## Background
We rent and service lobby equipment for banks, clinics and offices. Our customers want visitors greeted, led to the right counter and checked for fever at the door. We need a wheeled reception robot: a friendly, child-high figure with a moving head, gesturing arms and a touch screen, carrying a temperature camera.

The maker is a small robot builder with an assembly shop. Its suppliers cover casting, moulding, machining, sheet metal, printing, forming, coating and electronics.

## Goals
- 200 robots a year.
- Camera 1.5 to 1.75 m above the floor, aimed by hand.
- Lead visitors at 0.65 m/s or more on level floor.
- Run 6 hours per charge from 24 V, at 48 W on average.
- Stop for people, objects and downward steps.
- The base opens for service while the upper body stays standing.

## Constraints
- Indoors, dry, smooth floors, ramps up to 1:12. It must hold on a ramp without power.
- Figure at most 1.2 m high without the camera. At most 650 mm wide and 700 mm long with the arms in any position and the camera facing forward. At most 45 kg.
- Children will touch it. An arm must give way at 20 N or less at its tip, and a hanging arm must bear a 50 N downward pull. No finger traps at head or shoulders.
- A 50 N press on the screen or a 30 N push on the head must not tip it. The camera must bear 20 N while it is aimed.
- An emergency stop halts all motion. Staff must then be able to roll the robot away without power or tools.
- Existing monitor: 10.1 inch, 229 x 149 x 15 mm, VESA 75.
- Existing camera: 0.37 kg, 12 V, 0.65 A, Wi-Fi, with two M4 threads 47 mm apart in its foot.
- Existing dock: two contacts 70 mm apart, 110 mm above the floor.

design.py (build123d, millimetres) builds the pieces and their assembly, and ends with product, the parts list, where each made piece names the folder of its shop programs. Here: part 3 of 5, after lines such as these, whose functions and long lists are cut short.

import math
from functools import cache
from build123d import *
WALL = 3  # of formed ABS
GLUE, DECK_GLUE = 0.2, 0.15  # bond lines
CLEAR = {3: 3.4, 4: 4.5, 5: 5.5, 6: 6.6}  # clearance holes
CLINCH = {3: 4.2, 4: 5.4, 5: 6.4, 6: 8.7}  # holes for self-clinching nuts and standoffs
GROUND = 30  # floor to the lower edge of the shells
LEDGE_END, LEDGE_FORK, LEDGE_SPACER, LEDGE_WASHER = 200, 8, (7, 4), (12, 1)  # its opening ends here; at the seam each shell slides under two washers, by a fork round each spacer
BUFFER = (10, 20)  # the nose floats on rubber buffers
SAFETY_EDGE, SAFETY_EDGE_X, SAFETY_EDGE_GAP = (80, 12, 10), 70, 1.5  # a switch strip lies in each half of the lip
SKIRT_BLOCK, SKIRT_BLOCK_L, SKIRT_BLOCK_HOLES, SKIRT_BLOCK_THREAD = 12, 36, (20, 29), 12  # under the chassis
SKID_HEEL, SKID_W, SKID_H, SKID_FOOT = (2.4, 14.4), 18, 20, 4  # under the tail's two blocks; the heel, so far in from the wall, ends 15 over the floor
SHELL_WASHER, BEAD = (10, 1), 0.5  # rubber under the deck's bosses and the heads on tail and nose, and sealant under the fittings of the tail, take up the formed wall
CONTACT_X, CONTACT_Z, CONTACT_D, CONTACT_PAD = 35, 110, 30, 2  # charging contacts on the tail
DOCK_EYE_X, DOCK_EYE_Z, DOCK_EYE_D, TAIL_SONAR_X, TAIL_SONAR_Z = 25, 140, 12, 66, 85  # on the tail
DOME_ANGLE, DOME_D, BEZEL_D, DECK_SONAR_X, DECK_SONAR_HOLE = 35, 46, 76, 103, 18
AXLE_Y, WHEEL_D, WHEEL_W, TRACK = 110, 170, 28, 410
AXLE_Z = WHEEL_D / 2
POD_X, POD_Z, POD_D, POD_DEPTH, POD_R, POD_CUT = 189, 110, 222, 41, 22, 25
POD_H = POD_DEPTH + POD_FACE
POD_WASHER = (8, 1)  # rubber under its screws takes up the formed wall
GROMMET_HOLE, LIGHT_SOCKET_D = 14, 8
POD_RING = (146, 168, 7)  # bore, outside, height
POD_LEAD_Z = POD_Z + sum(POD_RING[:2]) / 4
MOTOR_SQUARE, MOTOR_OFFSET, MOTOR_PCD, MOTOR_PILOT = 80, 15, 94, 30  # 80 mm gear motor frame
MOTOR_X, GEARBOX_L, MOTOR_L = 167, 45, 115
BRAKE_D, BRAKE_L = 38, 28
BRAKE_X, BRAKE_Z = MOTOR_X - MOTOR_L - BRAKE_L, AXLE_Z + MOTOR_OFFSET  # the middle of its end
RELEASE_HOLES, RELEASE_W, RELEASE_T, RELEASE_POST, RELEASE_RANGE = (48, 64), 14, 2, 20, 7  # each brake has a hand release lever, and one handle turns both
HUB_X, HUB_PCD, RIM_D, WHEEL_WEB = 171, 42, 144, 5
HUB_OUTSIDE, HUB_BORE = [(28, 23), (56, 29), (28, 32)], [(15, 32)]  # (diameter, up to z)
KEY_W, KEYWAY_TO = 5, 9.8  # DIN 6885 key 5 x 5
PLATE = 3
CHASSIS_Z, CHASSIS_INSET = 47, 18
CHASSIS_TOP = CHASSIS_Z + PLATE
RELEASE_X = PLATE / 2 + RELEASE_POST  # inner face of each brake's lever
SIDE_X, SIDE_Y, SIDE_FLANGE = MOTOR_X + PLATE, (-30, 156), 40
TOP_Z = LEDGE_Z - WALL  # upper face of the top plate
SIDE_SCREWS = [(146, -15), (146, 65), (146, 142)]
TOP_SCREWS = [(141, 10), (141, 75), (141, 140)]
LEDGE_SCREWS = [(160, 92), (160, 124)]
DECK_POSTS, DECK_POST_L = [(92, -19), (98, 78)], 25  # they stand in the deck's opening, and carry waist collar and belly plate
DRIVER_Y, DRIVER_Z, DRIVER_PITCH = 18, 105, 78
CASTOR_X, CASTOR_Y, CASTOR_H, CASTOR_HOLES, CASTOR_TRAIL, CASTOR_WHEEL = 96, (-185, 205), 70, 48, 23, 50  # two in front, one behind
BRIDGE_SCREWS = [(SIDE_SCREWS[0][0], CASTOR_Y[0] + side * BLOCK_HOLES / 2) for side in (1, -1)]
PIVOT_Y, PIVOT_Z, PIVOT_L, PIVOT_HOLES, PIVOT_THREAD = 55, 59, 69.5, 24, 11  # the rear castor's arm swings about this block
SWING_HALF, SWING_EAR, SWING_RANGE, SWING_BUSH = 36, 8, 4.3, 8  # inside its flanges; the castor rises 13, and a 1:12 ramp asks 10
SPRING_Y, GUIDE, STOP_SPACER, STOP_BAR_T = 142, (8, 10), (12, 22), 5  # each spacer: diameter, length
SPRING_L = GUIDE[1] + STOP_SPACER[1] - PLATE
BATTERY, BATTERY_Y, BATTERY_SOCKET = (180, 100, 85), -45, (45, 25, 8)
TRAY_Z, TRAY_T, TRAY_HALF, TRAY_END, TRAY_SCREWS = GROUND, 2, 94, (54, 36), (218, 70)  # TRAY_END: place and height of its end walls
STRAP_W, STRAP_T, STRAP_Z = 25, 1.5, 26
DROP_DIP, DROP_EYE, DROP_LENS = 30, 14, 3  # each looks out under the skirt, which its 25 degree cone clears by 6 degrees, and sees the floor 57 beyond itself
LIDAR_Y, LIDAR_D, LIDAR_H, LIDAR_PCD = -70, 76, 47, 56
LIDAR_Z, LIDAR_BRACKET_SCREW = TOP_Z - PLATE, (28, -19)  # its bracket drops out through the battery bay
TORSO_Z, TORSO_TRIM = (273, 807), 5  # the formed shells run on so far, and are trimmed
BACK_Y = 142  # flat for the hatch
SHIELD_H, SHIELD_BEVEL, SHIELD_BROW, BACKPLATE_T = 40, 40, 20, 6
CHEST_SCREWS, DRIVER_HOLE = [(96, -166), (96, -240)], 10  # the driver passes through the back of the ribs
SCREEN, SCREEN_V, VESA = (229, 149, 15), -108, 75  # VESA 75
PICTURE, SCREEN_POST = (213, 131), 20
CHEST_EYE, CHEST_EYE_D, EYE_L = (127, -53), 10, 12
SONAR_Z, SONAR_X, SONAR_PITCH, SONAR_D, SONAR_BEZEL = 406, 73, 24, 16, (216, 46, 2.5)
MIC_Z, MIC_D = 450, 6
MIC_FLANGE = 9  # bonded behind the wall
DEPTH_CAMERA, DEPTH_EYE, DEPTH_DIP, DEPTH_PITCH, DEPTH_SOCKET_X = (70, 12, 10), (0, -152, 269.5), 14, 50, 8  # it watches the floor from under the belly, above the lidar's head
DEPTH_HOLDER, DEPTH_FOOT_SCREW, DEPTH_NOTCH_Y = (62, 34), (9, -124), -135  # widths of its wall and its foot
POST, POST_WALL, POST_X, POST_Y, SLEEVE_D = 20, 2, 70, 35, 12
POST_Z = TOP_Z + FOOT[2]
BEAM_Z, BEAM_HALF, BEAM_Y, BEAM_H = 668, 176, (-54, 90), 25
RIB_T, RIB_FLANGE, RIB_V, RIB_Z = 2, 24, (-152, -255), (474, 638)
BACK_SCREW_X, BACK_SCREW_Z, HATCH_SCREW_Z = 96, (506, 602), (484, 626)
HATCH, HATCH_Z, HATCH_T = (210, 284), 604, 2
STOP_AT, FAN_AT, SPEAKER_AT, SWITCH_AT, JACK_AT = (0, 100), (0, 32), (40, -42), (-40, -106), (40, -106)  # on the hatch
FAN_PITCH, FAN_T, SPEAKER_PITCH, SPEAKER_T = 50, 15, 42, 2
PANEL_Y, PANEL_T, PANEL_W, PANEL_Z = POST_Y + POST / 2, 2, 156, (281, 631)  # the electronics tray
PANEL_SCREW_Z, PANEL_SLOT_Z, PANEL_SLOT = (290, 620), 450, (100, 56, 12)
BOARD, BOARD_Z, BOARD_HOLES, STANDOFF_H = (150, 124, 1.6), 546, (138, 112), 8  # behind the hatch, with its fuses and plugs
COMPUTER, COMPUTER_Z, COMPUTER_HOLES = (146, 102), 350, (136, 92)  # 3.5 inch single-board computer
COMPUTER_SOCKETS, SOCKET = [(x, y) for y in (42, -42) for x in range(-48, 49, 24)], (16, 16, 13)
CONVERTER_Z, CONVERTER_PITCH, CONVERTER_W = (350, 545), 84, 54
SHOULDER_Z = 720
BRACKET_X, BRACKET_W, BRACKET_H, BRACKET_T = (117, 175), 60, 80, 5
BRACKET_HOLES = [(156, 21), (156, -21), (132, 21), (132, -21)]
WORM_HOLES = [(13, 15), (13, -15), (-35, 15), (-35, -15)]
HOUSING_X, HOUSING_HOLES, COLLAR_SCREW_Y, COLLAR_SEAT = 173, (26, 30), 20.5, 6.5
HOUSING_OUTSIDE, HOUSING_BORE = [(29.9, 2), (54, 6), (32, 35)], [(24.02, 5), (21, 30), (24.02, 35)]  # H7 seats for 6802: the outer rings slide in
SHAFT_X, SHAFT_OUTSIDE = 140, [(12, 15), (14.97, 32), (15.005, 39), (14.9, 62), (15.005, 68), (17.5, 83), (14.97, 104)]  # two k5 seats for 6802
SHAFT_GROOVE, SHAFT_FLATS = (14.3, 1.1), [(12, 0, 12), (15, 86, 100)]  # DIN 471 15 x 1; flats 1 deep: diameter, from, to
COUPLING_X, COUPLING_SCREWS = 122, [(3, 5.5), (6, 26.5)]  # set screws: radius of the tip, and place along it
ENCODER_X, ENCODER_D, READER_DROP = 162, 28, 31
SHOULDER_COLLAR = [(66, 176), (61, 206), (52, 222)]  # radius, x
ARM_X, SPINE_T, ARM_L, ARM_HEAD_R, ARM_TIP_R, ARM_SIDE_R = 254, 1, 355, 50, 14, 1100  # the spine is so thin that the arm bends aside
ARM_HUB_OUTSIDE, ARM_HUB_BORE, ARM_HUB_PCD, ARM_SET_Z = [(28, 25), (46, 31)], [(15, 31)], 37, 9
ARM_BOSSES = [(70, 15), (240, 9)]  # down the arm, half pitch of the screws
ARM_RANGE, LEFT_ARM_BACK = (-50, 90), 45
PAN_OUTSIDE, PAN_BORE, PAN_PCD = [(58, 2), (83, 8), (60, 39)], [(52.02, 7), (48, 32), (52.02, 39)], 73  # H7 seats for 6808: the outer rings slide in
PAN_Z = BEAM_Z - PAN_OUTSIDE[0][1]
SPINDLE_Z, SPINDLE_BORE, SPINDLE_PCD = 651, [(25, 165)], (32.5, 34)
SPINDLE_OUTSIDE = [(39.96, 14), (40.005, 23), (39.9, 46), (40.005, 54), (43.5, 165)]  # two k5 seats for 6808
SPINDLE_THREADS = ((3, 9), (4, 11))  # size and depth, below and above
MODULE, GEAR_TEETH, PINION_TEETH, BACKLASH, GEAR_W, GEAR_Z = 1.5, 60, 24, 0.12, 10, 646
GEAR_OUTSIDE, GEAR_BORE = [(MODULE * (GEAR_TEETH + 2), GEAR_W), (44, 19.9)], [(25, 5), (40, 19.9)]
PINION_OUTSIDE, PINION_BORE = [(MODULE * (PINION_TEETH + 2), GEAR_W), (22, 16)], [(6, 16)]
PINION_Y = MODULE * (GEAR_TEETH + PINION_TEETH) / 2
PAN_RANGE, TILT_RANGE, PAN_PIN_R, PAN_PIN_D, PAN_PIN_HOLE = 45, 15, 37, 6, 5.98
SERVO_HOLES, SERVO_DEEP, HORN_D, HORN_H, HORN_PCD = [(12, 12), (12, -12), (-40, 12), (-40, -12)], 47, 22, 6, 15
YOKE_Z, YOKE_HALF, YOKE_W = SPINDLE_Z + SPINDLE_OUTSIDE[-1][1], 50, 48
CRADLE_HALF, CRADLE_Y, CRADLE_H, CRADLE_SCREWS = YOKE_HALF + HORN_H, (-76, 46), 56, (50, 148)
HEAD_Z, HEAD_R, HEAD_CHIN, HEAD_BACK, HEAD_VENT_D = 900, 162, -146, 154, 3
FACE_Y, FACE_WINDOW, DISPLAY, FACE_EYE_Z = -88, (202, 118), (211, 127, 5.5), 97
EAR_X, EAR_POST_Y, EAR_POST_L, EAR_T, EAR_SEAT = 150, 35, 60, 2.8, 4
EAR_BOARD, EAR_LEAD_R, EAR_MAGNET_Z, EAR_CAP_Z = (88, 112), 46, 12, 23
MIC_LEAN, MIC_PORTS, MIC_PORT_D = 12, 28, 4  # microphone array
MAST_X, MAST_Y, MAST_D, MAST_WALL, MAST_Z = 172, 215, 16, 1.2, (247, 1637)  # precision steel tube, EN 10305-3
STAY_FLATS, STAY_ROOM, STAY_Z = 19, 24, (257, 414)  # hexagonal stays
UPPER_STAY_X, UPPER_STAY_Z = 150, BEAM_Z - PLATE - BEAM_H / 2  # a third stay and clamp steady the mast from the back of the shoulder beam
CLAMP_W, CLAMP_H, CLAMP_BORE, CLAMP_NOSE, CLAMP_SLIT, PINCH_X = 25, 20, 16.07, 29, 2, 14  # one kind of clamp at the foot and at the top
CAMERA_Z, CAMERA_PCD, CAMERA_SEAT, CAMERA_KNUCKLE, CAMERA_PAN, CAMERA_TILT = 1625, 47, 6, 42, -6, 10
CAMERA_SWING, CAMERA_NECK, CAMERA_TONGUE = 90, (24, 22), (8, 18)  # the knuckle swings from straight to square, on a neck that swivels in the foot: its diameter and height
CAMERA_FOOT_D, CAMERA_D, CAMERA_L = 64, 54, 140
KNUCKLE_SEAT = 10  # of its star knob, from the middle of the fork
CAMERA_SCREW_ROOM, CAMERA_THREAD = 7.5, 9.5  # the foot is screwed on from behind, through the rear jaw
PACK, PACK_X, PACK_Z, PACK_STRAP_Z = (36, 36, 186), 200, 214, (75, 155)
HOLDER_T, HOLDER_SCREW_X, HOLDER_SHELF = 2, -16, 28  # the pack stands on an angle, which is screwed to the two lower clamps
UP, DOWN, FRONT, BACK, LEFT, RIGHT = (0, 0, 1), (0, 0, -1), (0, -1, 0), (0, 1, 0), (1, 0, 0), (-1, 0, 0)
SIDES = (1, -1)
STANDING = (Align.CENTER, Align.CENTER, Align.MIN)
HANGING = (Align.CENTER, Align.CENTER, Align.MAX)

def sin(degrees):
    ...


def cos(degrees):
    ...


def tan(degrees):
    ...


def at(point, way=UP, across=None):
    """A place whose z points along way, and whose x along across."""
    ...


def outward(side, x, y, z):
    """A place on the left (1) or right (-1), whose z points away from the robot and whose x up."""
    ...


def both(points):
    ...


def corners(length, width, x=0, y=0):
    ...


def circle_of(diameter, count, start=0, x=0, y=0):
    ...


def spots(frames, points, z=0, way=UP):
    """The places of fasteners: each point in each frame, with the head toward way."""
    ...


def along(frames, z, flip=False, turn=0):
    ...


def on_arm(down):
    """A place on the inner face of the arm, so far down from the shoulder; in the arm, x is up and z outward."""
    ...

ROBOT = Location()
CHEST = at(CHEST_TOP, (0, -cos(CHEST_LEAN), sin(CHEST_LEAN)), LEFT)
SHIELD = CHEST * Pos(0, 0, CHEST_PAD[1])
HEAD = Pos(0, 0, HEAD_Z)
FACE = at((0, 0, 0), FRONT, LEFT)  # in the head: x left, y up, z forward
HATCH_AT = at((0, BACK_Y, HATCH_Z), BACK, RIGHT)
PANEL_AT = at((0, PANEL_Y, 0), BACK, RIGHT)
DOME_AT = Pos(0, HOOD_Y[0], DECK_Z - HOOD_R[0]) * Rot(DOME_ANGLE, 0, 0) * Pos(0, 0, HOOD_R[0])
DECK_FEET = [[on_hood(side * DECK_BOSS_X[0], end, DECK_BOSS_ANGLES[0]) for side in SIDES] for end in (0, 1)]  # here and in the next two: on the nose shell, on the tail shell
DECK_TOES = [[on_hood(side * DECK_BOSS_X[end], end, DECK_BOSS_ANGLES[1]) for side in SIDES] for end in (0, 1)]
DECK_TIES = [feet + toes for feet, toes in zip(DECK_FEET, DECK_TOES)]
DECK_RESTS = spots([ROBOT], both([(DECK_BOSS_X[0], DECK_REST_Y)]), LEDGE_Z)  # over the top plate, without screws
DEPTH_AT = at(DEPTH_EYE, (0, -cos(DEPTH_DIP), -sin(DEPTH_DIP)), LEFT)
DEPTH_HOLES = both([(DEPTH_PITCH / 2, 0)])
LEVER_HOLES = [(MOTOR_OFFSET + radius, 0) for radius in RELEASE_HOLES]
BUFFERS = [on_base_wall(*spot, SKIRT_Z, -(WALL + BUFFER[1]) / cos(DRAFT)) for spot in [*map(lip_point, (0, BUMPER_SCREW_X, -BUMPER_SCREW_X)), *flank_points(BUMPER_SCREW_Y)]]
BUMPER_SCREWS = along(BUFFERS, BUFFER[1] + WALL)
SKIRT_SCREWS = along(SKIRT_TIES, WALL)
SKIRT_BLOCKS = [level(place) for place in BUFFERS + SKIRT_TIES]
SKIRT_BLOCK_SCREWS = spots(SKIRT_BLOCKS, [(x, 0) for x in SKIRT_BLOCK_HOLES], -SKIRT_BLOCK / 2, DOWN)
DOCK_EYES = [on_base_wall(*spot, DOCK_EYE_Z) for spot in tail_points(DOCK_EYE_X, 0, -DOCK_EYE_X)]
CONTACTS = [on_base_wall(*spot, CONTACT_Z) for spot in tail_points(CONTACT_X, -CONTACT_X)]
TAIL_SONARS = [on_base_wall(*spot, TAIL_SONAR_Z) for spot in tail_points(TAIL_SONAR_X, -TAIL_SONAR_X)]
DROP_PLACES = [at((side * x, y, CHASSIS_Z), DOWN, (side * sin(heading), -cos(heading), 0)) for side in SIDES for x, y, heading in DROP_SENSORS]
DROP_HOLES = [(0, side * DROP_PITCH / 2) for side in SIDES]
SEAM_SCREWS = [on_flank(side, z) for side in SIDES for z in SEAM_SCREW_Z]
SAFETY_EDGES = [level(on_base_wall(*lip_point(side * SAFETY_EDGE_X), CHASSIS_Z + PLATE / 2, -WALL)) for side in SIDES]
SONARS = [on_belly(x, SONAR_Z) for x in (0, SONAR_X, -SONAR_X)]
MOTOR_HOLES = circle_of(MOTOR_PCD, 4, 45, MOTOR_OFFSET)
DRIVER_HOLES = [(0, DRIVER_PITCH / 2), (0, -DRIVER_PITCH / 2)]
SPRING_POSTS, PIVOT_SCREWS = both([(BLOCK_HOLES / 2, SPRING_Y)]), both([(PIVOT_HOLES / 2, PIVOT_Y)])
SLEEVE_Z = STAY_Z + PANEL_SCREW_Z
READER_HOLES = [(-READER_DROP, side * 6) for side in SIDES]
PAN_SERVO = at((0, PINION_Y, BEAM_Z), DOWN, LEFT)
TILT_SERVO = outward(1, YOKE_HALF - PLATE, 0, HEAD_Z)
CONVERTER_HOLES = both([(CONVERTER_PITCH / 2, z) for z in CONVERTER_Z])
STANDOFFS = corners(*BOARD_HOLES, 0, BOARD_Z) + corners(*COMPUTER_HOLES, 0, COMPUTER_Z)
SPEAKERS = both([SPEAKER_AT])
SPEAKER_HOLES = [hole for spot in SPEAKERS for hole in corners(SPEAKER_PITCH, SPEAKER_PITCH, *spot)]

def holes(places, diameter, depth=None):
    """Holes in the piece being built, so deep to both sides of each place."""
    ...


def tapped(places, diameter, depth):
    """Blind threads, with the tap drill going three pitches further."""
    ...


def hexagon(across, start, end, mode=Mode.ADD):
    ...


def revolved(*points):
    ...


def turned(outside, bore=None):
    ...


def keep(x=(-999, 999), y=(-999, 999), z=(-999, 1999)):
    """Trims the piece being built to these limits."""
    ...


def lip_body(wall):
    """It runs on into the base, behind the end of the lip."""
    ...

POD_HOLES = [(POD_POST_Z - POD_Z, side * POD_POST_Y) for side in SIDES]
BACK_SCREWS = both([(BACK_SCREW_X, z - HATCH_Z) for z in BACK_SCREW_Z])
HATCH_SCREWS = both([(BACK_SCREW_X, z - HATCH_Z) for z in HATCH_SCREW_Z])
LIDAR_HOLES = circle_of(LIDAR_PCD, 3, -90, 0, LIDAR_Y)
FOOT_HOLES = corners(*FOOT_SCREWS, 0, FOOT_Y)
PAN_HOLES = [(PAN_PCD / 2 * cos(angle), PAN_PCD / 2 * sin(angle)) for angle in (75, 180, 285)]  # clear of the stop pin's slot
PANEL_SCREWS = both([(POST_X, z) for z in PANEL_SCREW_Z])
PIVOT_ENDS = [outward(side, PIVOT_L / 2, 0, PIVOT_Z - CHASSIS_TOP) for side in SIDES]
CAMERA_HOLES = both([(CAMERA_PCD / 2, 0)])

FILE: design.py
def make_wheel_hub():
    with BuildPart() as hub:
        add(turned(HUB_OUTSIDE, HUB_BORE))
        Box(KEYWAY_TO, KEY_W, HUB_BORE[0][1], align=(Align.MIN, Align.CENTER, Align.MIN), mode=Mode.SUBTRACT)
        holes(circle_of(HUB_PCD, 4, 45), 5)
    return hub.part


def make_shoulder_housing():
    with BuildPart() as housing:
        add(turned(HOUSING_OUTSIDE, HOUSING_BORE))
        holes(corners(*HOUSING_HOLES), CLEAR[4])
        holes([(0, side * COLLAR_SCREW_Y) for side in SIDES], 3)
    return housing.part


GROOVE_Z = HOUSING_X - SHAFT_X


def make_shoulder_shaft():
    diameter, width = SHAFT_GROOVE
    with BuildPart() as shaft:
        add(turned(SHAFT_OUTSIDE))
        add(revolved((diameter / 2, GROOVE_Z - width), (diameter, GROOVE_Z - width), (diameter, GROOVE_Z), (diameter / 2, GROOVE_Z)), mode=Mode.SUBTRACT)
        for across, start, end in SHAFT_FLATS:
            with Locations((1 - across / 2, 0, start)):
                Box(across, across, end - start, align=(Align.MAX, Align.CENTER, Align.MIN), mode=Mode.SUBTRACT)
    return shaft.part


def make_arm_hub():
    with BuildPart() as hub:
        add(turned(ARM_HUB_OUTSIDE, ARM_HUB_BORE))
        holes(circle_of(ARM_HUB_PCD, 4, 45), 4)
        holes([at((-ARM_HUB_OUTSIDE[0][0] / 2, 0, ARM_SET_Z), RIGHT)], 5, 10)
    return hub.part


def make_pan_housing():
    with BuildPart() as housing:
        add(turned(PAN_OUTSIDE, PAN_BORE))
        holes(PAN_HOLES, CLEAR[4])
    return housing.part


def make_neck_spindle():
    with BuildPart() as spindle:
        add(turned(SPINDLE_OUTSIDE, SPINDLE_BORE))
        tapped(spots([ROBOT], circle_of(SPINDLE_PCD[0], 4, 45), 0, DOWN), *SPINDLE_THREADS[0])
        tapped(spots([ROBOT], circle_of(SPINDLE_PCD[1], 4, 45), SPINDLE_BORE[0][1]), *SPINDLE_THREADS[1])
    return spindle.part


def tooth_gaps(teeth):
    """Involute gaps of 20 degrees, with a tooth on +x."""
    pitch_r = MODULE * teeth / 2
    base_r, root_r, tip_r = pitch_r * cos(20), pitch_r - 1.25 * MODULE, pitch_r + 1.1 * MODULE

    def flank(r):
        roll = math.acos(min(base_r / r, 1))
        angle = (math.pi * MODULE / 2 + BACKLASH) / (2 * pitch_r) + math.tan(roll) - roll - tan(20) + math.radians(20)
        return Vector(r * math.cos(angle), r * math.sin(angle))

    with BuildSketch() as gap:
        with BuildLine():
            low = max(base_r, root_r + 0.3)
            ThreePointArc(flank(low), flank((low + tip_r) / 2), flank(tip_r))
            Line(flank(tip_r), (tip_r + 1, 0))
            Polyline(flank(low), (root_r, flank(low).Y - 0.25), (root_r, 0))
            mirror(about=Plane.XZ)
        make_face()
    with BuildSketch() as gaps:
        with PolarLocations(0, teeth, 180 / teeth):
            add(gap.sketch)
    return gaps.sketch


def make_pan_gear():
    with BuildPart() as gear:
        add(turned(GEAR_OUTSIDE, GEAR_BORE))
        extrude(tooth_gaps(GEAR_TEETH), amount=GEAR_W, dir=UP, mode=Mode.SUBTRACT)
        holes(circle_of(SPINDLE_PCD[0], 4, 45), CLEAR[3])
        holes([(PAN_PIN_R, 0)], PAN_PIN_HOLE)
    return gear.part


def make_pan_pinion():
    with BuildPart() as pinion:
        add(turned(PINION_OUTSIDE, PINION_BORE))
        extrude(tooth_gaps(PINION_TEETH), amount=GEAR_W, dir=UP, mode=Mode.SUBTRACT)
        holes(circle_of(HORN_PCD, 4, 45), CLEAR[3])
    return pinion.part


# ---------------------------------------------------------------- circuit boards


def make_control_board():
    with BuildPart() as board:
        with BuildSketch():
            RectangleRounded(*BOARD[:2], 3)
        extrude(amount=BOARD[2])
        holes(corners(*BOARD_HOLES), 3.2)
    return board.part


def make_ear_board():
    with BuildPart() as board:
        Cylinder(EAR_BOARD[1] / 2, BOARD[2], align=STANDING)
        holes([(0, 0)], EAR_BOARD[0])
    return board.part


# ---------------------------------------------------------------- bought: fasteners and bearings

BUTTON_HEAD = {3: (5.7, 1.65, 2), 4: (7.6, 2.2, 2.5), 5: (9.5, 2.75, 3), 6: (10.5, 3.3, 4)}  # ISO 7380: across, high, key
CAP_HEAD = {3: (5.5, 3, 2.5), 4: (7, 4, 3), 5: (8.5, 5, 4), 6: (10, 6, 5)}  # ISO 4762
CLINCH_BODY = {3: (6.3, 1.5), 4: (7.9, 2), 5: (8.7, 2), 6: (11, 4)}  # across, high


def stepped(*steps, bore=0):
    """A round body: each step is (diameter, from, to)."""
    with BuildPart() as body:
        for diameter, start, end in steps:
            with Locations((0, 0, start)):
                Cylinder(diameter / 2, end - start, align=STANDING)
        if bore:
            Hole(bore / 2)
    return body.part


@cache
def make_button_screw(diameter, length):
    across, high, key = BUTTON_HEAD[diameter]
    with BuildPart() as screw:
        with BuildSketch(Plane.XZ):
            with BuildLine():
                Polyline((key * 0.65, high), (0, high), (0, -length), (diameter / 2, -length), (diameter / 2, 0), (across / 2, 0), (across / 2, high * 0.15))
                RadiusArc((key * 0.65, high), (across / 2, high * 0.15), across * 0.55)
            make_face()
        revolve(axis=Axis.Z)
        hexagon(key, high * 0.4, high, Mode.SUBTRACT)
    return screw.part


@cache
def make_cap_screw(diameter, length):
    across, high, key = CAP_HEAD[diameter]
    with BuildPart() as screw:
        add(stepped((diameter, -length, 0), (across, 0, high)))
        hexagon(key, high * 0.45, high, Mode.SUBTRACT)
    return screw.part


def make_set_screw(diameter, length):
    with BuildPart() as screw:
        add(revolved((0, 0), (diameter / 2, 0), (diameter / 2, 0.6 - length), (diameter / 2 - 0.6, -length), (0, -length)))
        hexagon(diameter / 2, -2.5, 0, Mode.SUBTRACT)
    return screw.part


def make_tapping_screw():
    return revolved((0, -13), (1.45, -10.7), (1.45, 0), (2.75, 0), (2.75, 1.4), (1.8, 2.4), (0, 2.4))


def make_shoulder_screw(diameter, length, size, reach, across, high):
    """Diameter and length of its shoulder, of its thread, and of its head."""
    with BuildPart() as screw:
        add(stepped((size, -reach, 0), (diameter, 0, length), (across, length, length + high)))
        hexagon(diameter / 2, length + 0.4 * high, length + high, Mode.SUBTRACT)
    return screw.part


def make_flanged_bush():
    return stepped((SWING_BUSH + 0.04, -PLATE, 0), (12, 0, 1), bore=6.05)


def make_buffer():
    diameter, length = BUFFER
    with BuildPart() as buffer:
        add(stepped((4, -10, 0), (diameter, 0, length)))
        holes([(0, 0, length)], 4, 6.5)
    return buffer.part


@cache
def make_nut(diameter, across, high, collar=0):
    with BuildPart() as nut:
        hexagon(across, 0, high)
        if collar:
            add(stepped((across - 0.6, high, high + collar)))
        Hole(diameter / 2)
    return nut.part


@cache
def make_standoff(length):
    with BuildPart() as standoff:
        hexagon(7, 0, length)
        add(stepped((4, -8, 0)))
        holes([(0, 0, length)], 4, 8)
    return standoff.part


def make_star_knob(across, diameter, length):
    grow = across / 32
    with BuildPart() as knob:
        with BuildSketch(Plane.XY.offset(10 * grow)) as star:
            Circle(16 * grow)
            with PolarLocations(18 * grow, 7):
                Circle(5 * grow, mode=Mode.SUBTRACT)
            fillet(star.vertices(), 2 * grow)
        extrude(amount=11 * grow)
        add(stepped((diameter, -length, 0), (12 * grow, 0, 10 * grow)))
    return knob.part


def make_circlip():
    with BuildPart() as clip:
        add(stepped((18.2, 0, 1), bore=SHAFT_GROOVE[0]))
        Box(3.3, 20, 2, align=(Align.CENTER, Align.MAX, Align.CENTER), mode=Mode.SUBTRACT)
    return clip.part


def make_ring(bore, outside, width):
    """A washer, a sleeve or a round nut."""
    return stepped((outside, 0, width), bore=bore)


@cache
def make_bearing_ring(bore, outside, width):
    with BuildPart() as ring:
        add(make_ring(bore, outside, width))
        chamfer(ring.edges().filter_by(GeomType.CIRCLE), 0.25)
    return ring.part


def make_dowel(diameter, length):
    """A pin or a disc magnet."""
    return stepped((diameter, 0, length))


def make_insert(diameter):
    return stepped((diameter + 1, -6, 0), bore=diameter)


def make_stud(diameter, length):
    return stepped((diameter, -length, 0))


def make_grommet(hole, grip):
    return stepped((hole + 2, -grip - 2, -grip), (hole, -grip, 0), (hole + 4, 0, 2), bore=hole - 4)


def make_slot_edging():
    with BuildPart() as edging:
        for grow, start, end, mode in ((1, -1.5, 0, Mode.ADD), (0, 0, PANEL_T, Mode.ADD), (3, PANEL_T, PANEL_T + 1.5, Mode.ADD), (-1.5, -2, PANEL_T + 2, Mode.SUBTRACT)):
            with BuildSketch(Plane.XY.offset(start)):
                RectangleRounded(PANEL_SLOT[0] + 2 * grow, PANEL_SLOT[1] + 2 * grow, PANEL_SLOT[2] + grow)
            extrude(amount=end - start, mode=mode)
    return edging.part


def make_cable_bush(tube, flange, depth, bore):
    """Its ribs, which grip the tube's bore, are drawn as one band."""
    return stepped((tube + 0.08, -depth, 0), (flange, 0, 1), bore=bore)


@cache
def make_clinch_nut(diameter):
    across, high = CLINCH_BODY[diameter]
    return stepped((CLINCH[diameter], -0.9, 0), (across, 0, high), bore=diameter)


def make_tilt_bearing_outer_ring():
    return stepped((16, -4, 0), (18, 0, 1), bore=10.8)



def make_wheel_motor():
    with BuildPart() as motor:
        with BuildSketch():
            with Locations((MOTOR_OFFSET, 0)):
                RectangleRounded(MOTOR_SQUARE, MOTOR_SQUARE, 6)
        extrude(amount=-GEARBOX_L)
        with Locations((MOTOR_OFFSET, 0, 0)):
            Cylinder(MOTOR_SQUARE / 2 - 2, MOTOR_L, align=HANGING)
        Cylinder(MOTOR_PILOT / 2, PLATE, align=STANDING)
        with Locations((MOTOR_OFFSET, 0, -MOTOR_L)):
            Cylinder(BRAKE_D / 2, BRAKE_L, align=HANGING)
        holes([(0, 0)], 20.1, 20)
        holes([(MOTOR_OFFSET, 0, BRAKE_X - MOTOR_X)], 12.1, 6)
        holes(MOTOR_HOLES, 5, 12)
    return motor.part


def make_wheel_motor_shaft():
    shoulder, end = HUB_X - MOTOR_X, HUB_X + HUB_BORE[0][1] - 1 - MOTOR_X
    with BuildPart() as shaft:
        add(stepped((20, -19.9, shoulder), (HUB_BORE[0][0] - 0.02, shoulder, end)))
        with Locations((0, 0, end - 3)):
            Box(KEYWAY_TO - 0.3, KEY_W - 0.02, 25, align=(Align.MIN, Align.CENTER, Align.MAX))
        holes([(0, 0, end)], 5, 12)
    return shaft.part


def make_brake_lever():
    """The hand release on the end of the brake: its ball ramp lifts the armature, its detent keeps it there, and its switch opens the coil's circuit."""
    with BuildPart() as lever:
        with BuildSketch(Plane.XY.offset(RELEASE_X - MOTOR_X)):
            with Locations((MOTOR_OFFSET, 0)):
                Circle(BRAKE_D / 2 - 4)
                with Locations((RELEASE_HOLES[1] / 2, 0)):
                    SlotCenterToCenter(RELEASE_HOLES[1], RELEASE_W)
        extrude(amount=RELEASE_T)
        with Locations((MOTOR_OFFSET, 0, RELEASE_X - MOTOR_X)):
            Cylinder(6, BRAKE_X - RELEASE_X + 5.9, align=STANDING)
        holes(spots([ROBOT], LEVER_HOLES, RELEASE_X - MOTOR_X), CLEAR[4], 2 * RELEASE_T)
    return lever.part


def make_wheel():
    with BuildPart() as wheel:
        add(make_ring(RIM_D - 8, RIM_D, WHEEL_W).moved(Pos(0, 0, -WHEEL_W / 2)))
        Cylinder(RIM_D / 2, WHEEL_WEB, align=HANGING)
        holes([(0, 0)], HUB_OUTSIDE[-1][0] + 0.1)
        holes(circle_of(HUB_PCD, 4, 45), CLEAR[5])
        holes(circle_of(98, 6), 30)
    return wheel.part


def make_tyre():
    with BuildPart() as tyre:
        Cylinder(WHEEL_D / 2, WHEEL_W)
        fillet(tyre.edges().filter_by(GeomType.CIRCLE), 7)
        Hole(RIM_D / 2)
    return tyre.part


def flanged_box(pitch, width, height, screw):
    """A potted or cased module with a lug at each end, along y."""
    with BuildPart() as module:
        Box(width, pitch + 10, 2, align=STANDING)
        Box(width, pitch - 12, height, align=STANDING)
        with Locations((0, 0, height)):
            with GridLocations(6, 0, width // 6 - 1, 1):
                Box(3, pitch, 4, align=HANGING, mode=Mode.SUBTRACT)
        holes([(0, side * pitch / 2) for side in SIDES], CLEAR[screw])
    return module.part


def make_wheel_driver():
    return flanged_box(DRIVER_PITCH, 55, 23, 4)


def make_converter():
    return flanged_box(CONVERTER_PITCH, CONVERTER_W, 24, 3)


def make_castor_plate():
    with BuildPart() as plate:
        with BuildSketch():
            RectangleRounded(60, 60, 5)
        extrude(amount=-2)
        holes(corners(CASTOR_HOLES, CASTOR_HOLES), 6.2)
        add(revolved((0, -2), (14.4, -2), (18.4, -5.6), (4, -5.6), (4, -12.2), (5.8, -12.2), (3.6, -14), (0, -14)))  # ball race and king pin
    return plate.part


CASTOR_AXLE = at((-CASTOR_TRAIL, 0, CASTOR_WHEEL / 2 - CASTOR_H), BACK)


def make_castor_fork():
    with BuildPart() as fork:
        with BuildSketch(Plane.XZ):
            with Locations((-CASTOR_TRAIL, CASTOR_WHEEL / 2 - CASTOR_H)):
                Circle(7.8)
            with Locations((0, -14)):
                Rectangle(40, 8)
            make_hull()
        extrude(amount=14.5, both=True)
        with Locations((0, 0, -12)):
            Box(2 * CASTOR_H, 25, CASTOR_H, align=HANGING, mode=Mode.SUBTRACT)
        add(revolved((0, -10), (20, -10), (18.4, -6), (0, -6)))
        holes([(0, 0)], 8.2)
        add(stepped((10, -18, -14.5), (6, -14.5, 14.5), (10, 14.5, 18)).moved(CASTOR_AXLE))
    return fork.part


def make_castor_wheel():
    with BuildPart() as wheel:
        with Locations(CASTOR_AXLE):
            Cylinder(CASTOR_WHEEL / 2, 20)
            fillet(wheel.edges().filter_by(GeomType.CIRCLE), 3)
            Cylinder(7.4, 24.6)
            Hole(3.1)
    return wheel.part


def make_shoulder_motor():
    with BuildPart() as motor:
        with BuildSketch():
            with Locations((-11, 0)):
                RectangleRounded(58, 40, 3)
        extrude(amount=-33)
        add(stepped((31.5, 40, 92), (10, 92, 100)).moved(at((0, 0, -16.5), RIGHT)))
        Cylinder(6.5, 1, align=STANDING)
        holes([(0, 0)], 8.1, 20)
        holes(WORM_HOLES, 4, 6)
    return motor.part


def flatted(diameter, start, end):
    """A round with a flat 1 deep toward +x."""
    with BuildPart() as shaft:
        add(stepped((diameter, start, end)))
        keep(x=(-999, diameter / 2 - 1))
    return shaft.part


def make_shoulder_motor_shaft():
    with BuildPart() as shaft:
        add([stepped((8, -19.9, 3)), flatted(8, 3, 15)])
    return shaft.part


def make_slip_coupling():
    length, seat = 32, SHAFT_X - COUPLING_X
    with BuildPart() as coupling:
        add(stepped((24, 0, 10), (30, 10, 22), (24, 22, length)))
        add(flatted(8, 0, 11), mode=Mode.SUBTRACT)
        add(flatted(12, seat, length).rotate(Axis.Z, 180), mode=Mode.SUBTRACT)
        add(stepped((12, seat + SHAFT_FLATS[0][2] - 1, length)), mode=Mode.SUBTRACT)
        holes([at((12, 0, z), LEFT) for _, z in COUPLING_SCREWS], 4, 10)
    return coupling.part


def make_encoder_reader():
    """Its face lies on the bracket at z = 0, its sensor under the ring."""
    with BuildPart() as reader:
        with Locations((-READER_DROP - 4, 0, 0)):
            Box(READER_DROP + 4 - ENCODER_D / 2 - 0.8, 20, 10, align=(Align.MIN, Align.CENTER, Align.MAX))
        holes(READER_HOLES, 3, 7)
    return reader.part


def make_servo():
    with BuildPart() as servo:
        with BuildSketch():
            with Locations((-14, 0)):
                RectangleRounded(62, 34, 3)
        extrude(amount=-SERVO_DEEP)
        holes([(0, 0)], 8.1, 10)
        holes(SERVO_HOLES, 3, 7)
    return servo.part


def make_servo_horn():
    with BuildPart() as horn:
        add(stepped((8, -9.9, 0.2), (HORN_D, 0.2, HORN_H)))
        holes(circle_of(HORN_PCD, 4, 45), 3)
    return horn.part


# ---------------------------------------------------------------- bought: supply, sensors and screens


def block(length, width, height, radius):
    with BuildPart() as body:
        Box(length, width, height, align=STANDING)
        fillet(body.edges(), radius)
    return body.part


def make_battery():
    with BuildPart() as battery:
        add(block(*BATTERY, 3))
        with Locations((*BATTERY_SOCKET[:2], BATTERY[2])):
            Box(19, 11, BATTERY_SOCKET[2], align=STANDING)  # XT60
    return battery.part


def make_battery_strap():
    """Over the battery, and through the slot in each end wall of the tray."""
    half, top, wall = BATTERY[1] / 2, BATTERY[2] + TRAY_T, TRAY_END[0]
    with BuildPart() as strap:
        with BuildSketch(Plane.YZ):
            Polygon((0, top), (half, top), (half, STRAP_Z - STRAP_T), (wall + STRAP_T, STRAP_Z - STRAP_T), (wall + STRAP_T, 2 * STRAP_Z), (wall, 2 * STRAP_Z), (wall, STRAP_Z),
                    (half + STRAP_T, STRAP_Z), (half + STRAP_T, top + STRAP_T), (0, top + STRAP_T), align=None)
        extrude(amount=STRAP_W / 2, both=True)
        mirror(about=Plane.XZ)
    return strap.part


def make_camera_pack():
    return block(*PACK, 4)


def make_pack_strap():
    """Round the pack and its holder."""
    with BuildPart() as strap:
        with BuildSketch():
            with Locations((0, HOLDER_T / 2)):
                Rectangle(PACK[0], PACK[1] + HOLDER_T)
            inside = fillet(vertices().group_by(Axis.Y)[0], 4)
            offset(amount=1.3)
            add(inside, mode=Mode.SUBTRACT)
        extrude(amount=4.8)
    return strap.part


def make_lidar():
    with BuildPart() as lidar:
        add(stepped((LIDAR_D, 0, 28), (LIDAR_D - 6, 28, LIDAR_H)))
        fillet(lidar.edges().sort_by(Axis.Z)[-1], 4)
        holes(circle_of(LIDAR_PCD, 3, -90), 3, 7)
    return lidar.part


def make_drop_sensor():
    """It looks toward +x and the floor; its socket stands up through the chassis."""
    window = at((5, 0, DROP_EYE), (cos(DROP_DIP), 0, sin(DROP_DIP)), BACK)
    with BuildPart() as sensor:
        Box(14, 14, CHASSIS_Z - GROUND, align=STANDING)
        split(bisect_by=Plane(window), keep=Keep.BOTTOM)
        Box(14, 30, 2, align=STANDING)
        Box(5, 8, 6, align=HANGING)
        holes(DROP_HOLES, CLEAR[3])
        holes(spots([window], both([(3.5, 0)])), DROP_LENS, 0.3)
    return sensor.part


def make_depth_camera():
    """Its face lies on z = 0: two lenses, and the projector between them."""
    length, height, depth = DEPTH_CAMERA
    with BuildPart() as camera:
        with BuildSketch():
            RectangleRounded(length, height, 3)
        extrude(amount=-depth)
        holes([(0, 0), *DEPTH_HOLES], 5, 0.5)
        holes([(x, y, -depth) for x, y in DEPTH_HOLES], 3, 6)
        with Locations(at((DEPTH_SOCKET_X, height / 2, -depth / 2), BACK, LEFT)):
            Box(8.4, 2.6, 6, align=HANGING, mode=Mode.SUBTRACT)  # USB-C
    return camera.part


def make_safety_edge():
    """A foam switch strip, as it lies stuck in the lip."""
    length, thickness, height = SAFETY_EDGE
    with BuildPart() as strip:
        Box(thickness + 1, length, height, align=(Align.MAX, Align.CENTER, Align.CENTER))
        add((SAFETY_EDGES[0] * Pos(thickness, 0)).inverse() * lip_body(WALL + GLUE / 2), mode=Mode.INTERSECT)
    return strip.part


def make_dock_receiver():
    return stepped((DOCK_EYE_D, -14, 0), (DOCK_EYE_D + 2, 0, 1))


def make_light_socket():
    """Its flange lies on z = 0, and its mouth looks along +z."""
    with BuildPart() as socket:
        add(stepped((LIGHT_SOCKET_D, -2.4, 0), (LIGHT_SOCKET_D + 2, 0, 7)))
        with Locations((0, 0, 7)):
            Box(5.9, 4.5, 5, align=HANGING, mode=Mode.SUBTRACT)
    return socket.part


def make_charging_contact():
    return revolved((0, -12), (2, -12), (2, 0), (CONTACT_D / 2, 0), (CONTACT_D / 2, 1), (CONTACT_D / 2 - 2, 2), (0, 2))


def make_visitor_detector():
    with BuildPart() as dome:
        with BuildSketch(Plane.XZ):
            with BuildLine():
                Polyline((DOME_D / 2, 5), (DOME_D / 2, 2), (5.5, 2), (5.5, -14), (0, -14), (0, 19))
                TangentArc((0, 19), (DOME_D / 2, 5), tangent=(1, 0))
            make_face()
        revolve(axis=Axis.Z)
    return dome.part


def make_deck_sonar():
    return revolved((0, -18), (8.9, -18), (8.9, 0), (11, 0), (11, 1), (9.5, 2.5), (7.5, 2.5), (7.5, 2), (0, 2))


def make_belly_sonar():
    with BuildPart() as sonar:
        with Locations((0, 0, -10)):
            Box(45, 20, 1.6, align=HANGING)
            with GridLocations(SONAR_PITCH, 0, 2, 1):
                Cylinder(SONAR_D / 2, 12, align=STANDING)
        holes([(side * SONAR_PITCH / 2, 0, 2) for side in SIDES], SONAR_D - 3, 0.6)
    return sonar.part


def make_eye_camera():
    """The front of its lens lies on z = 0."""
    with BuildPart() as camera:
        add(stepped((CHEST_EYE_D, -EYE_L, 0)))
        with Locations((0, 0, -EYE_L)):
            Box(16, 16, 1.6, align=HANGING)
        holes([(0, 0, 0)], 5, 0.8)
    return camera.part


def make_microphone():
    return stepped((MIC_FLANGE, -5, -WALL - GLUE), (MIC_D, -WALL - GLUE, 0))


def make_microphone_array():
    """A round board under a foam gasket."""
    with BuildPart() as array:
        add(stepped((44, HEAD_R - WALL - 6, HEAD_R)))
        Sphere(HEAD_R - WALL - GLUE / 2, rotation=(0, 90, 0), mode=Mode.INTERSECT)
        holes([(x, y, HEAD_R - WALL) for x, y in circle_of(MIC_PORTS, 4, 45)], MIC_PORT_D, 4)
    return array.part


def make_chest_screen():
    with BuildPart() as screen:
        with BuildSketch():
            RectangleRounded(*SCREEN[:2], 3.7)
        extrude(amount=SCREEN[2])
        with Locations((0, 0, SCREEN[2])):
            Box(PICTURE[0] + 2.4, PICTURE[1] + 2.4, 1, align=HANGING, mode=Mode.SUBTRACT)
        holes(corners(VESA, VESA), 4, 9)
    return screen.part


def make_chest_screen_glass():
    with BuildPart() as glass:
        with Locations((0, 0, SCREEN[2])):
            Box(*PICTURE, 1, align=HANGING)
    return glass.part


def make_face_display():
    with BuildPart() as display:
        Box(*DISPLAY, align=HANGING)
    return display.part


def make_computer():
    length, width = COMPUTER
    with BuildPart() as computer:
        Box(length, width, BOARD[2], align=STANDING)
        with Locations((0, 0, BOARD[2])):
            Box(44, 44, 3, align=STANDING)  # heat sink
            with GridLocations(6, 0, 8, 1):
                Box(2, 44, 14, align=STANDING)
            with Locations(*COMPUTER_SOCKETS):
                Box(*SOCKET, align=STANDING)
        holes(corners(*COMPUTER_HOLES), 3.2)
    return computer.part


def make_wheel_lights():
    middle = (POD_RING[0] + POD_RING[1]) / 2
    with BuildPart() as lights:
        add(make_ring(middle - 6, middle + 6, 1.6))
        with PolarLocations(middle / 2, 24, 7.5):
            Box(2.8, 3.5, 2.6, align=STANDING)
    return lights.part


# ---------------------------------------------------------------- bought: the hatch's fittings


def make_stop_button():
    return stepped((22, -13, 0), (29.5, 0, 11), bore=14.1)


def make_stop_button_head():
    return revolved((0, -12), (7, -12), (7, 20), (20, 20), (20, 32), (14, 37), (0, 39))


def make_stop_button_contacts():
    with BuildPart() as contacts:
        with Locations((0, 0, -13)):
            Box(38, 20, 34, align=HANGING)
    return contacts.part


def make_main_switch():
    with BuildPart() as switch:
        add(stepped((22.9, -17, 0), (26, 0, 2.2), (19, 2.2, 5)))
        add(revolved((11, -HATCH_T), (12, -HATCH_T), (11, -HATCH_T - 5)))  # its snap ribs
        with Locations((0, 3.5, -17), (0, -3.5, -17)):
            Box(6.3, 0.8, 8, align=HANGING)
    return switch.part


def make_charging_socket():
    with BuildPart() as socket:
        add(stepped((6.5, -13, -8), (8, -8, 0), (10, 0, 2)))
        add(stepped((5.6, -7, 2), bore=2), mode=Mode.SUBTRACT)
    return socket.part


def make_fan():
    with BuildPart() as fan:
        with BuildSketch():
            RectangleRounded(60, 60, 4)
            Circle(28.5, mode=Mode.SUBTRACT)
        extrude(amount=FAN_T)
        Cylinder(14.5, FAN_T - 1, align=STANDING)
        with PolarLocations(21, 3):
            Box(16, 3, 2.4, align=STANDING)
        with Locations((0, 0, 8.5)):
            with PolarLocations(20, 7):
                Box(14, 12, 0.8, rotation=(40, 0, 0))
        holes(corners(FAN_PITCH, FAN_PITCH), 4.3)
    return fan.part


def make_speaker():
    """Its face lies on z = 0."""
    with BuildPart() as speaker:
        with BuildSketch():
            RectangleRounded(52, 52, 5)
        extrude(amount=SPEAKER_T)
        add(revolved((0, SPEAKER_T), (23.5, SPEAKER_T), (15, SPEAKER_T + 18), (20, SPEAKER_T + 18), (20, SPEAKER_T + 32), (0, SPEAKER_T + 32)))
        add(revolved((0, 0), (22, 0), (8, 10), (0, 7)), mode=Mode.SUBTRACT)
        holes(corners(SPEAKER_PITCH, SPEAKER_PITCH), CLEAR[3])
    return speaker.part


# ---------------------------------------------------------------- bought: the temperature camera; z is forward

KNUCKLE = at((0, 0, 0), LEFT)


def make_camera_foot():
    neck, high = CAMERA_NECK
    with BuildPart() as foot:
        with BuildSketch(Plane.XZ):
            with BuildLine():
                Polyline((neck / 2 + 2, high), (0, high), (0, 0), (CAMERA_FOOT_D / 2, 0), (CAMERA_FOOT_D / 2, 7), (CAMERA_FOOT_D / 2 - 3, 10))
                RadiusArc((CAMERA_FOOT_D / 2 - 3, 10), (neck / 2 + 2, high), 30)
            make_face()
        revolve(axis=Axis.Z)
        add(stepped((neck - 5.9, high - 12.1, high - 7.9), (neck - 9.9, high - 8, high)), mode=Mode.SUBTRACT)
        with Locations(*[(x, y, 20) for x, y in circle_of(CAMERA_PCD, 2, 90)]):
            CounterBoreHole(CLEAR[4] / 2, 4.2, 20 - CAMERA_SEAT)
        holes(CAMERA_HOLES, 4, CAMERA_THREAD)
    return foot.part


def make_camera_neck():
    """It turns all round in the foot, and its ring locks it; a screw draws its fork shut on the camera's tongue, which the two ends of the slot stop."""
    (diameter, seat), (thick, wide) = CAMERA_NECK, CAMERA_TONGUE
    with BuildPart() as neck:
        add(stepped((diameter, seat, CAMERA_KNUCKLE + diameter / 2)))
        fillet(neck.edges().sort_by(Axis.Z)[-1], diameter / 3)
        add(stepped((diameter - 6, seat - 12, seat - 8), (diameter - 10, seat - 8, seat), (diameter + 4, seat, seat + 6)))
        with Locations((0, wide / 2, CAMERA_KNUCKLE - wide / 2)):
            Box(thick, diameter, diameter, align=(Align.CENTER, Align.MAX, Align.MIN), mode=Mode.SUBTRACT)
        with Locations(Pos(0, 0, CAMERA_KNUCKLE) * KNUCKLE):
            Cylinder(wide / 2 + 0.5, thick, mode=Mode.SUBTRACT)
            add(stepped((5, -diameter, 0), (CLEAR[5], 0, KNUCKLE_SEAT), (10, KNUCKLE_SEAT, diameter)), mode=Mode.SUBTRACT)
    return neck.part


def make_camera_body():
    radius, (thick, wide) = CAMERA_D / 2, CAMERA_TONGUE
    with BuildPart() as body:
        with BuildSketch(Plane.XZ):
            with BuildLine():
                Polyline((radius, 40), (radius, CAMERA_L), (radius - 3, CAMERA_L), (radius - 3, CAMERA_L - 8), (0, CAMERA_L - 8), (0, 18), (10, 18))
                TangentArc((radius, 40), (10, 18), tangent=(0, -1))
            make_face()
        revolve(axis=Axis.Z)
        with BuildSketch(Plane.YZ):
            with Locations((0, wide / 2)):
                SlotCenterToCenter(wide, wide, rotation=90)
        extrude(amount=thick / 2, both=True)
        holes([KNUCKLE], 5.1, 5)
    return body.part


def make_camera_face():
    with BuildPart() as face:
        add(stepped((CAMERA_D - 6, CAMERA_L - 8, CAMERA_L - 3)))
        holes([(0, side * 10, CAMERA_L - 3) for side in SIDES], 14, 1.5)  # thermal and visible lens
    return face.part


# ---------------------------------------------------------------- where the copies go; left ones come before right ones

AXLES = [outward(side, 0, AXLE_Y, AXLE_Z) for side in SIDES]
PODS = [outward(side, 0, AXLE_Y, POD_Z) for side in SIDES]
DRIVERS = along([outward(side, 0, DRIVER_Y, DRIVER_Z) for side in SIDES], MOTOR_X, flip=True)
CASTORS = [Pos(x, y, CASTOR_H) * Rot(0, 0, -90) for x, y in [*both([(CASTOR_X, CASTOR_Y[0])]), (0, CASTOR_Y[1])]]
PIVOT_AT = Pos(0, PIVOT_Y, CHASSIS_TOP)
SPRING_TOP = CASTOR_H + PLATE + SPRING_L
TRAY_AT = Pos(0, BATTERY_Y, TRAY_Z)
SHOULDERS = [outward(side, 0, 0, SHOULDER_Z) for side in SIDES]
ON_BEAM = [Pos(0, 0, BEAM_Z) * Rot(0, 0, turn) for turn in (0, 180)]
ARMS = [SHOULDERS[0] * Rot(0, 0, LEFT_ARM_BACK), SHOULDERS[1]]
SPINES = along(ARMS, ARM_X)
SHOULDER_BEARING_X = (HOUSING_X, HOUSING_X + HOUSING_BORE[1][1])
PAN_BEARING_Z = (PAN_Z, PAN_Z + PAN_BORE[1][1])
PINION_TURN = Rot(0, 0, 180 / PINION_TEETH)
PINION_AT = Pos(0, PINION_Y, GEAR_Z) * PINION_TURN
SERVOS = [PAN_SERVO, TILT_SERVO]
TILT_PIVOT = outward(-1, YOKE_HALF, 0, HEAD_Z)
TILT_BEARING_AT = outward(-1, CRADLE_HALF, 0, HEAD_Z)
HEAD_FACE = HEAD * FACE
EARS = [outward(side, EAR_X, 0, HEAD_Z) for side in SIDES]
EAR_POSTS = [(0, side * EAR_POST_Y) for side in SIDES]
SCREEN_AT = SHIELD * Pos(0, SCREEN_V, BACKPLATE_T + SCREEN_POST)
CONVERTERS = [PANEL_AT * at((0, z, 0), DOWN, BACK) for z in CONVERTER_Z]
STOP = HATCH_AT * Pos(*STOP_AT, HATCH_T)
STAYS = [at((POST_X, PANEL_Y, z), BACK) for z in STAY_Z]
CLAMPS = [Pos(MAST_X, MAST_Y, z) for z in STAY_Z]
UPPER_CLAMP_AT = Pos(MAST_X, MAST_Y, UPPER_STAY_Z)
PINCH = at((PINCH_X, CLAMP_W / 2, 0), BACK)
CAMERA_CLAMP_AT = Pos(MAST_X, MAST_Y, CAMERA_Z) * Rot(0, 0, CAMERA_PAN)
CAMERA_FOOT_AT = CAMERA_CLAMP_AT * at((0, -CLAMP_W / 2, 0), FRONT, LEFT)
CAMERA_AT = CAMERA_FOOT_AT * Pos(0, 0, CAMERA_KNUCKLE) * Rot(CAMERA_TILT, 0, 0)
PACK_AT = Pos(PACK_X, MAST_Y - CLAMP_W / 2 - HOLDER_T - PACK[1] / 2, PACK_Z)
WHEEL_X = TRACK / 2
HUB_END = HUB_X + HUB_BORE[0][1]
BELLY_Z = TORSO_Z[0] + PLATE

AT = {
    "Side frame screw": spots([ROBOT], both(SIDE_SCREWS), CHASSIS_Z, DOWN),
    "Side frame nut": spots([ROBOT], both(SIDE_SCREWS), CHASSIS_TOP + PLATE),
    "Wheel motor": along(AXLES, MOTOR_X),
    "Wheel motor shaft": along(AXLES, MOTOR_X),
    "Wheel motor screw": spots(AXLES, MOTOR_HOLES, SIDE_X),
    "Brake lever": along(AXLES, MOTOR_X),
    "Release standoff": spots(AXLES[:1], LEVER_HOLES, PLATE / 2),
    "Release sleeve": spots(AXLES[1:], LEVER_HOLES, PLATE / 2),
    "Release screw": spots(AXLES, LEVER_HOLES, RELEASE_X + RELEASE_T),
    "Wheel driver": DRIVERS,
    "Wheel driver screw": spots(DRIVERS, DRIVER_HOLES, 2),
    "Wheel driver nut": spots(DRIVERS, DRIVER_HOLES, -PLATE, DOWN),
    "Grommet": spots(PODS, [(POD_LEAD_Z - POD_Z, 0)], SIDE_X),
    "Wheel hub": along(AXLES, HUB_X),
    "Hub washer": along(AXLES, HUB_END),
    "Hub screw": along(AXLES, HUB_END + 1.5),
    "Wheel": along(AXLES, WHEEL_X),
    "Tyre": along(AXLES, WHEEL_X),
    "Wheel screw": spots(AXLES, circle_of(HUB_PCD, 4, 45), WHEEL_X),
    "Wheel cover standoff": spots(PODS, POD_HOLES, SIDE_X),
    "Wheel cover nut": spots(PODS, POD_HOLES, MOTOR_X, DOWN),
    "Wheel cover washer": spots(PODS, POD_HOLES, POD_X + POD_H),
    "Wheel cover screw": spots(PODS, POD_HOLES, POD_X + POD_H + POD_WASHER[1]),
    "Wheel lights": along(PODS, POD_X + POD_H + GLUE / 2),
    "Wheel light ring": along(PODS, POD_X + POD_H + GLUE / 2),
    "Wheel light socket": spots(PODS, [(POD_LEAD_Z - POD_Z, 0)], POD_X + POD_DEPTH, DOWN),
    "Castor plate": CASTORS,
    "Castor fork": CASTORS,
    "Castor wheel": CASTORS,
    "Castor screw": spots(CASTORS, corners(CASTOR_HOLES, CASTOR_HOLES), -2, DOWN),
    "Castor nut": spots(CASTORS, corners(CASTOR_HOLES, CASTOR_HOLES), PLATE),
    "Bridge screw": spots([ROBOT], both(BRIDGE_SCREWS), CHASSIS_Z, DOWN),
    "Bridge nut": spots([ROBOT], both(BRIDGE_SCREWS), CHASSIS_TOP + 2 * PLATE),
    "Castor arm bush": [at((side * SWING_HALF, PIVOT_Y, PIVOT_Z), (-side, 0, 0)) for side in SIDES],
    "Castor arm pivot": [PIVOT_AT * end for end in PIVOT_ENDS],
    "Pivot block screw": spots([ROBOT], PIVOT_SCREWS, CASTOR_H),
    "Spring guide": spots([ROBOT], SPRING_POSTS, CASTOR_H),
    "Stop spacer": spots([ROBOT], SPRING_POSTS, CASTOR_H + GUIDE[1]),
    "Castor spring": spots([ROBOT], SPRING_POSTS, CASTOR_H + PLATE),
    "Spring screw": spots([ROBOT], SPRING_POSTS, SPRING_TOP + STOP_BAR_T),
    "Block nut": spots([ROBOT], SPRING_POSTS + PIVOT_SCREWS, CHASSIS_Z, DOWN),
    "Skirt block": SKIRT_BLOCKS,
    "Skirt block screw": SKIRT_BLOCK_SCREWS[:-4],
    "Skid": along(SKIRT_BLOCKS[-2:], -SKIRT_BLOCK / 2),
    "Skid screw": along(SKIRT_BLOCK_SCREWS[-4:], SKID_FOOT),
    "Skirt washer": SKIRT_SCREWS,
    "Skirt screw": along(SKIRT_SCREWS, SHELL_WASHER[1]),
    "Safety edge": [edge * Pos(SAFETY_EDGE[1], 0) for edge in SAFETY_EDGES],
    "Bumper buffer": BUFFERS,
    "Bumper washer": BUMPER_SCREWS,
    "Bumper screw": along(BUMPER_SCREWS, SHELL_WASHER[1]),
    "Battery tray screw": spots([TRAY_AT], corners(*TRAY_SCREWS), CHASSIS_Z - TRAY_T - TRAY_Z, DOWN),
    "Battery tray nut": spots([TRAY_AT], corners(*TRAY_SCREWS), CHASSIS_TOP - TRAY_Z),
    "Drop sensor": DROP_PLACES,
    "Drop sensor screw": spots(DROP_PLACES, DROP_HOLES, 2),
    "Top plate screw": spots([ROBOT], both(TOP_SCREWS), TOP_Z),
    "Top plate nut": spots([ROBOT], both(TOP_SCREWS), TOP_Z - 2 * PLATE, DOWN),
    "Foot nut": spots([ROBOT], FOOT_HOLES, TOP_Z - PLATE, DOWN),
    "Lidar screw": spots([ROBOT], LIDAR_HOLES, LIDAR_Z - PLATE, DOWN),
    "Lidar bracket screw": spots([ROBOT], both([LIDAR_BRACKET_SCREW]), LIDAR_Z - PLATE, DOWN),
    "Lidar bracket nut": spots([ROBOT], both([LIDAR_BRACKET_SCREW]), TOP_Z),
    "Ledge spacer": spots([ROBOT], both(LEDGE_SCREWS), TOP_Z),
    "Ledge washer": spots([ROBOT], both(LEDGE_SCREWS), TOP_Z + LEDGE_SPACER[1]),
    "Ledge screw": spots([ROBOT], both(LEDGE_SCREWS), TOP_Z + LEDGE_SPACER[1] + LEDGE_WASHER[1]),
    "Ledge nut": spots([ROBOT], both(LEDGE_SCREWS), TOP_Z - 2 * PLATE, DOWN),
    "Dock receiver": along(DOCK_EYES, BEAD),
    "Tail sonar": along(TAIL_SONARS, BEAD),
    "Contact pad": CONTACTS,
    "Charging contact": along(CONTACTS, CONTACT_PAD),
    "Contact nut": along(CONTACTS, -WALL, flip=True),
    "Deck standoff": spots([ROBOT], both(DECK_POSTS), TOP_Z),
    "Deck nut": spots([ROBOT], both(DECK_POSTS), TOP_Z - PLATE, DOWN),
    "Deck sonar": spots([DOME_AT], both([(DECK_SONAR_X, 0)])),
    "Deck washer": spots([ROBOT], both(DECK_POSTS), BELLY_Z),
    "Deck screw": spots([ROBOT], both(DECK_POSTS), BELLY_Z + 0.8),
    "Deck boss": DECK_RESTS + DECK_FEET[0] + DECK_FEET[1],
    "Nose boss": DECK_TOES[0],
    "Tail boss": DECK_TOES[1],
    "Boss pad": DECK_RESTS + DECK_FEET[0] + DECK_FEET[1] + DECK_TOES[0] + DECK_TOES[1],
    "Boss screw": along(DECK_TIES[0] + DECK_TIES[1], -WALL, flip=True),
    "Depth camera screw": spots([DEPTH_AT], DEPTH_HOLES, -DEPTH_CAMERA[2] - WALL, DOWN),
    "Holder screw": spots([ROBOT], both([DEPTH_FOOT_SCREW]), TORSO_Z[0], DOWN),
    "Holder nut": spots([ROBOT], both([DEPTH_FOOT_SCREW]), BELLY_Z + WALL),

    "Post": spots([ROBOT], both([(POST_X, POST_Y)]), POST_Z),
    "Post sleeve": [at((side * POST_X, PANEL_Y, z), FRONT) for side in SIDES for z in SLEEVE_Z],
    "Foot screw": spots([ROBOT], FOOT_HOLES, POST_Z),
    "Electronics tray screw": spots([PANEL_AT], PANEL_SCREWS, PANEL_T),
    "Board standoff": spots([PANEL_AT], STANDOFFS),
    "Board screw": spots([PANEL_AT], STANDOFFS, STANDOFF_H + BOARD[2]),
    "Converter screw": spots([PANEL_AT], CONVERTER_HOLES, -2, DOWN),

    "Converter nut": spots([PANEL_AT], CONVERTER_HOLES, PANEL_T),
    "Belly sonar": SONARS,
    "Screen standoff": spots([SCREEN_AT], corners(VESA, VESA), 0, DOWN),
    "Screen screw": spots([SHIELD], corners(VESA, VESA, 0, SCREEN_V), 0, DOWN),
    "Chest insert": spots([SHIELD], both(CHEST_SCREWS), 0, DOWN),
    "Chest washer": spots([SHIELD], both(CHEST_SCREWS), 0, DOWN),
    "Chest screw": spots([CHEST], both(CHEST_SCREWS), -WALL - RIB_T, DOWN),
    "Back screw": spots([HATCH_AT], BACK_SCREWS),
    "Seam screw": SEAM_SCREWS,
    "Seam insert": along(SEAM_SCREWS, -WALL - GLUE / 2),
    "Hatch screw": spots([HATCH_AT], HATCH_SCREWS, HATCH_T),
    "Rib nut": [at((side * BACK_SCREW_X, BACK_Y - WALL - RIB_T, z), FRONT) for side in SIDES for z in BACK_SCREW_Z + HATCH_SCREW_Z],
    "Fan screw": spots([HATCH_AT], corners(FAN_PITCH, FAN_PITCH, *FAN_AT), HATCH_T),
    "Fan nut": spots([HATCH_AT], corners(FAN_PITCH, FAN_PITCH, *FAN_AT), -FAN_T, DOWN),
    "Speaker": along(spots([HATCH_AT], SPEAKERS), 0, flip=True),
    "Speaker screw": spots([HATCH_AT], SPEAKER_HOLES, HATCH_T),
    "Speaker nut": spots([HATCH_AT], SPEAKER_HOLES, -SPEAKER_T, DOWN),

    "Motor angle": along(ON_BEAM, BRACKET_T),
    "Bearing angle": ON_BEAM,
    "Motor angle screw": spots(ON_BEAM, BRACKET_HOLES[2:], BRACKET_T + PLATE),
    "Bearing angle screw": spots(ON_BEAM, BRACKET_HOLES[:2], BRACKET_T),
    "Angle nut": spots(ON_BEAM, BRACKET_HOLES, -PLATE, DOWN),
    "Shoulder motor": along(SHOULDERS, BRACKET_X[0]),
    "Shoulder motor shaft": along(ARMS, BRACKET_X[0]),
    "Shoulder motor screw": spots(SHOULDERS, WORM_HOLES, BRACKET_X[0] + PLATE),
    "Slip coupling": along(ARMS, COUPLING_X),
    "Coupling screw": [frame * at((tip + 6, 0, COUPLING_X + z), LEFT) for frame in ARMS for tip, z in COUPLING_SCREWS],
    "Encoder ring": along(ARMS, ENCODER_X),
    "Encoder reader": along(SHOULDERS, BRACKET_X[1] - BRACKET_T),
    "Encoder reader screw": spots(SHOULDERS, READER_HOLES, BRACKET_X[1]),
    "Shoulder housing": along(SHOULDERS, HOUSING_X),
    "Shoulder housing screw": spots(SHOULDERS, corners(*HOUSING_HOLES), HOUSING_X + HOUSING_OUTSIDE[1][1]),
    "Shoulder bearing outer ring": [frame * Pos(0, 0, x) for frame in SHOULDERS for x in SHOULDER_BEARING_X],
    "Shoulder bearing inner ring": [frame * Pos(0, 0, x) for frame in SHOULDERS for x in SHOULDER_BEARING_X],
    "Shoulder shaft": along(ARMS, SHAFT_X),
    "Circlip": along(ARMS, HOUSING_X - 1),
    "Collar screw": spots(SHOULDERS, [(0, side * COLLAR_SCREW_Y) for side in SIDES], SHOULDER_COLLAR[-1][1] - COLLAR_SEAT),
    "Arm hub": along(SPINES, -ARM_HUB_BORE[0][1]),
    "Arm set screw": [spine * at((-SHAFT_FLATS[1][0] / 2 - 7, 0, ARM_SET_Z - ARM_HUB_BORE[0][1]), RIGHT) for spine in SPINES],
    "Arm hub screw": spots(SPINES, circle_of(ARM_HUB_PCD, 4, 45), SPINE_T),
    "Arm spine": SPINES,
    "Arm shell": SPINES,
    "Shoulder cap": SPINES,
    "Upper arm boss": [spine * on_arm(ARM_BOSSES[0][0]) for spine in SPINES],
    "Lower arm boss": [spine * on_arm(ARM_BOSSES[1][0]) for spine in SPINES],
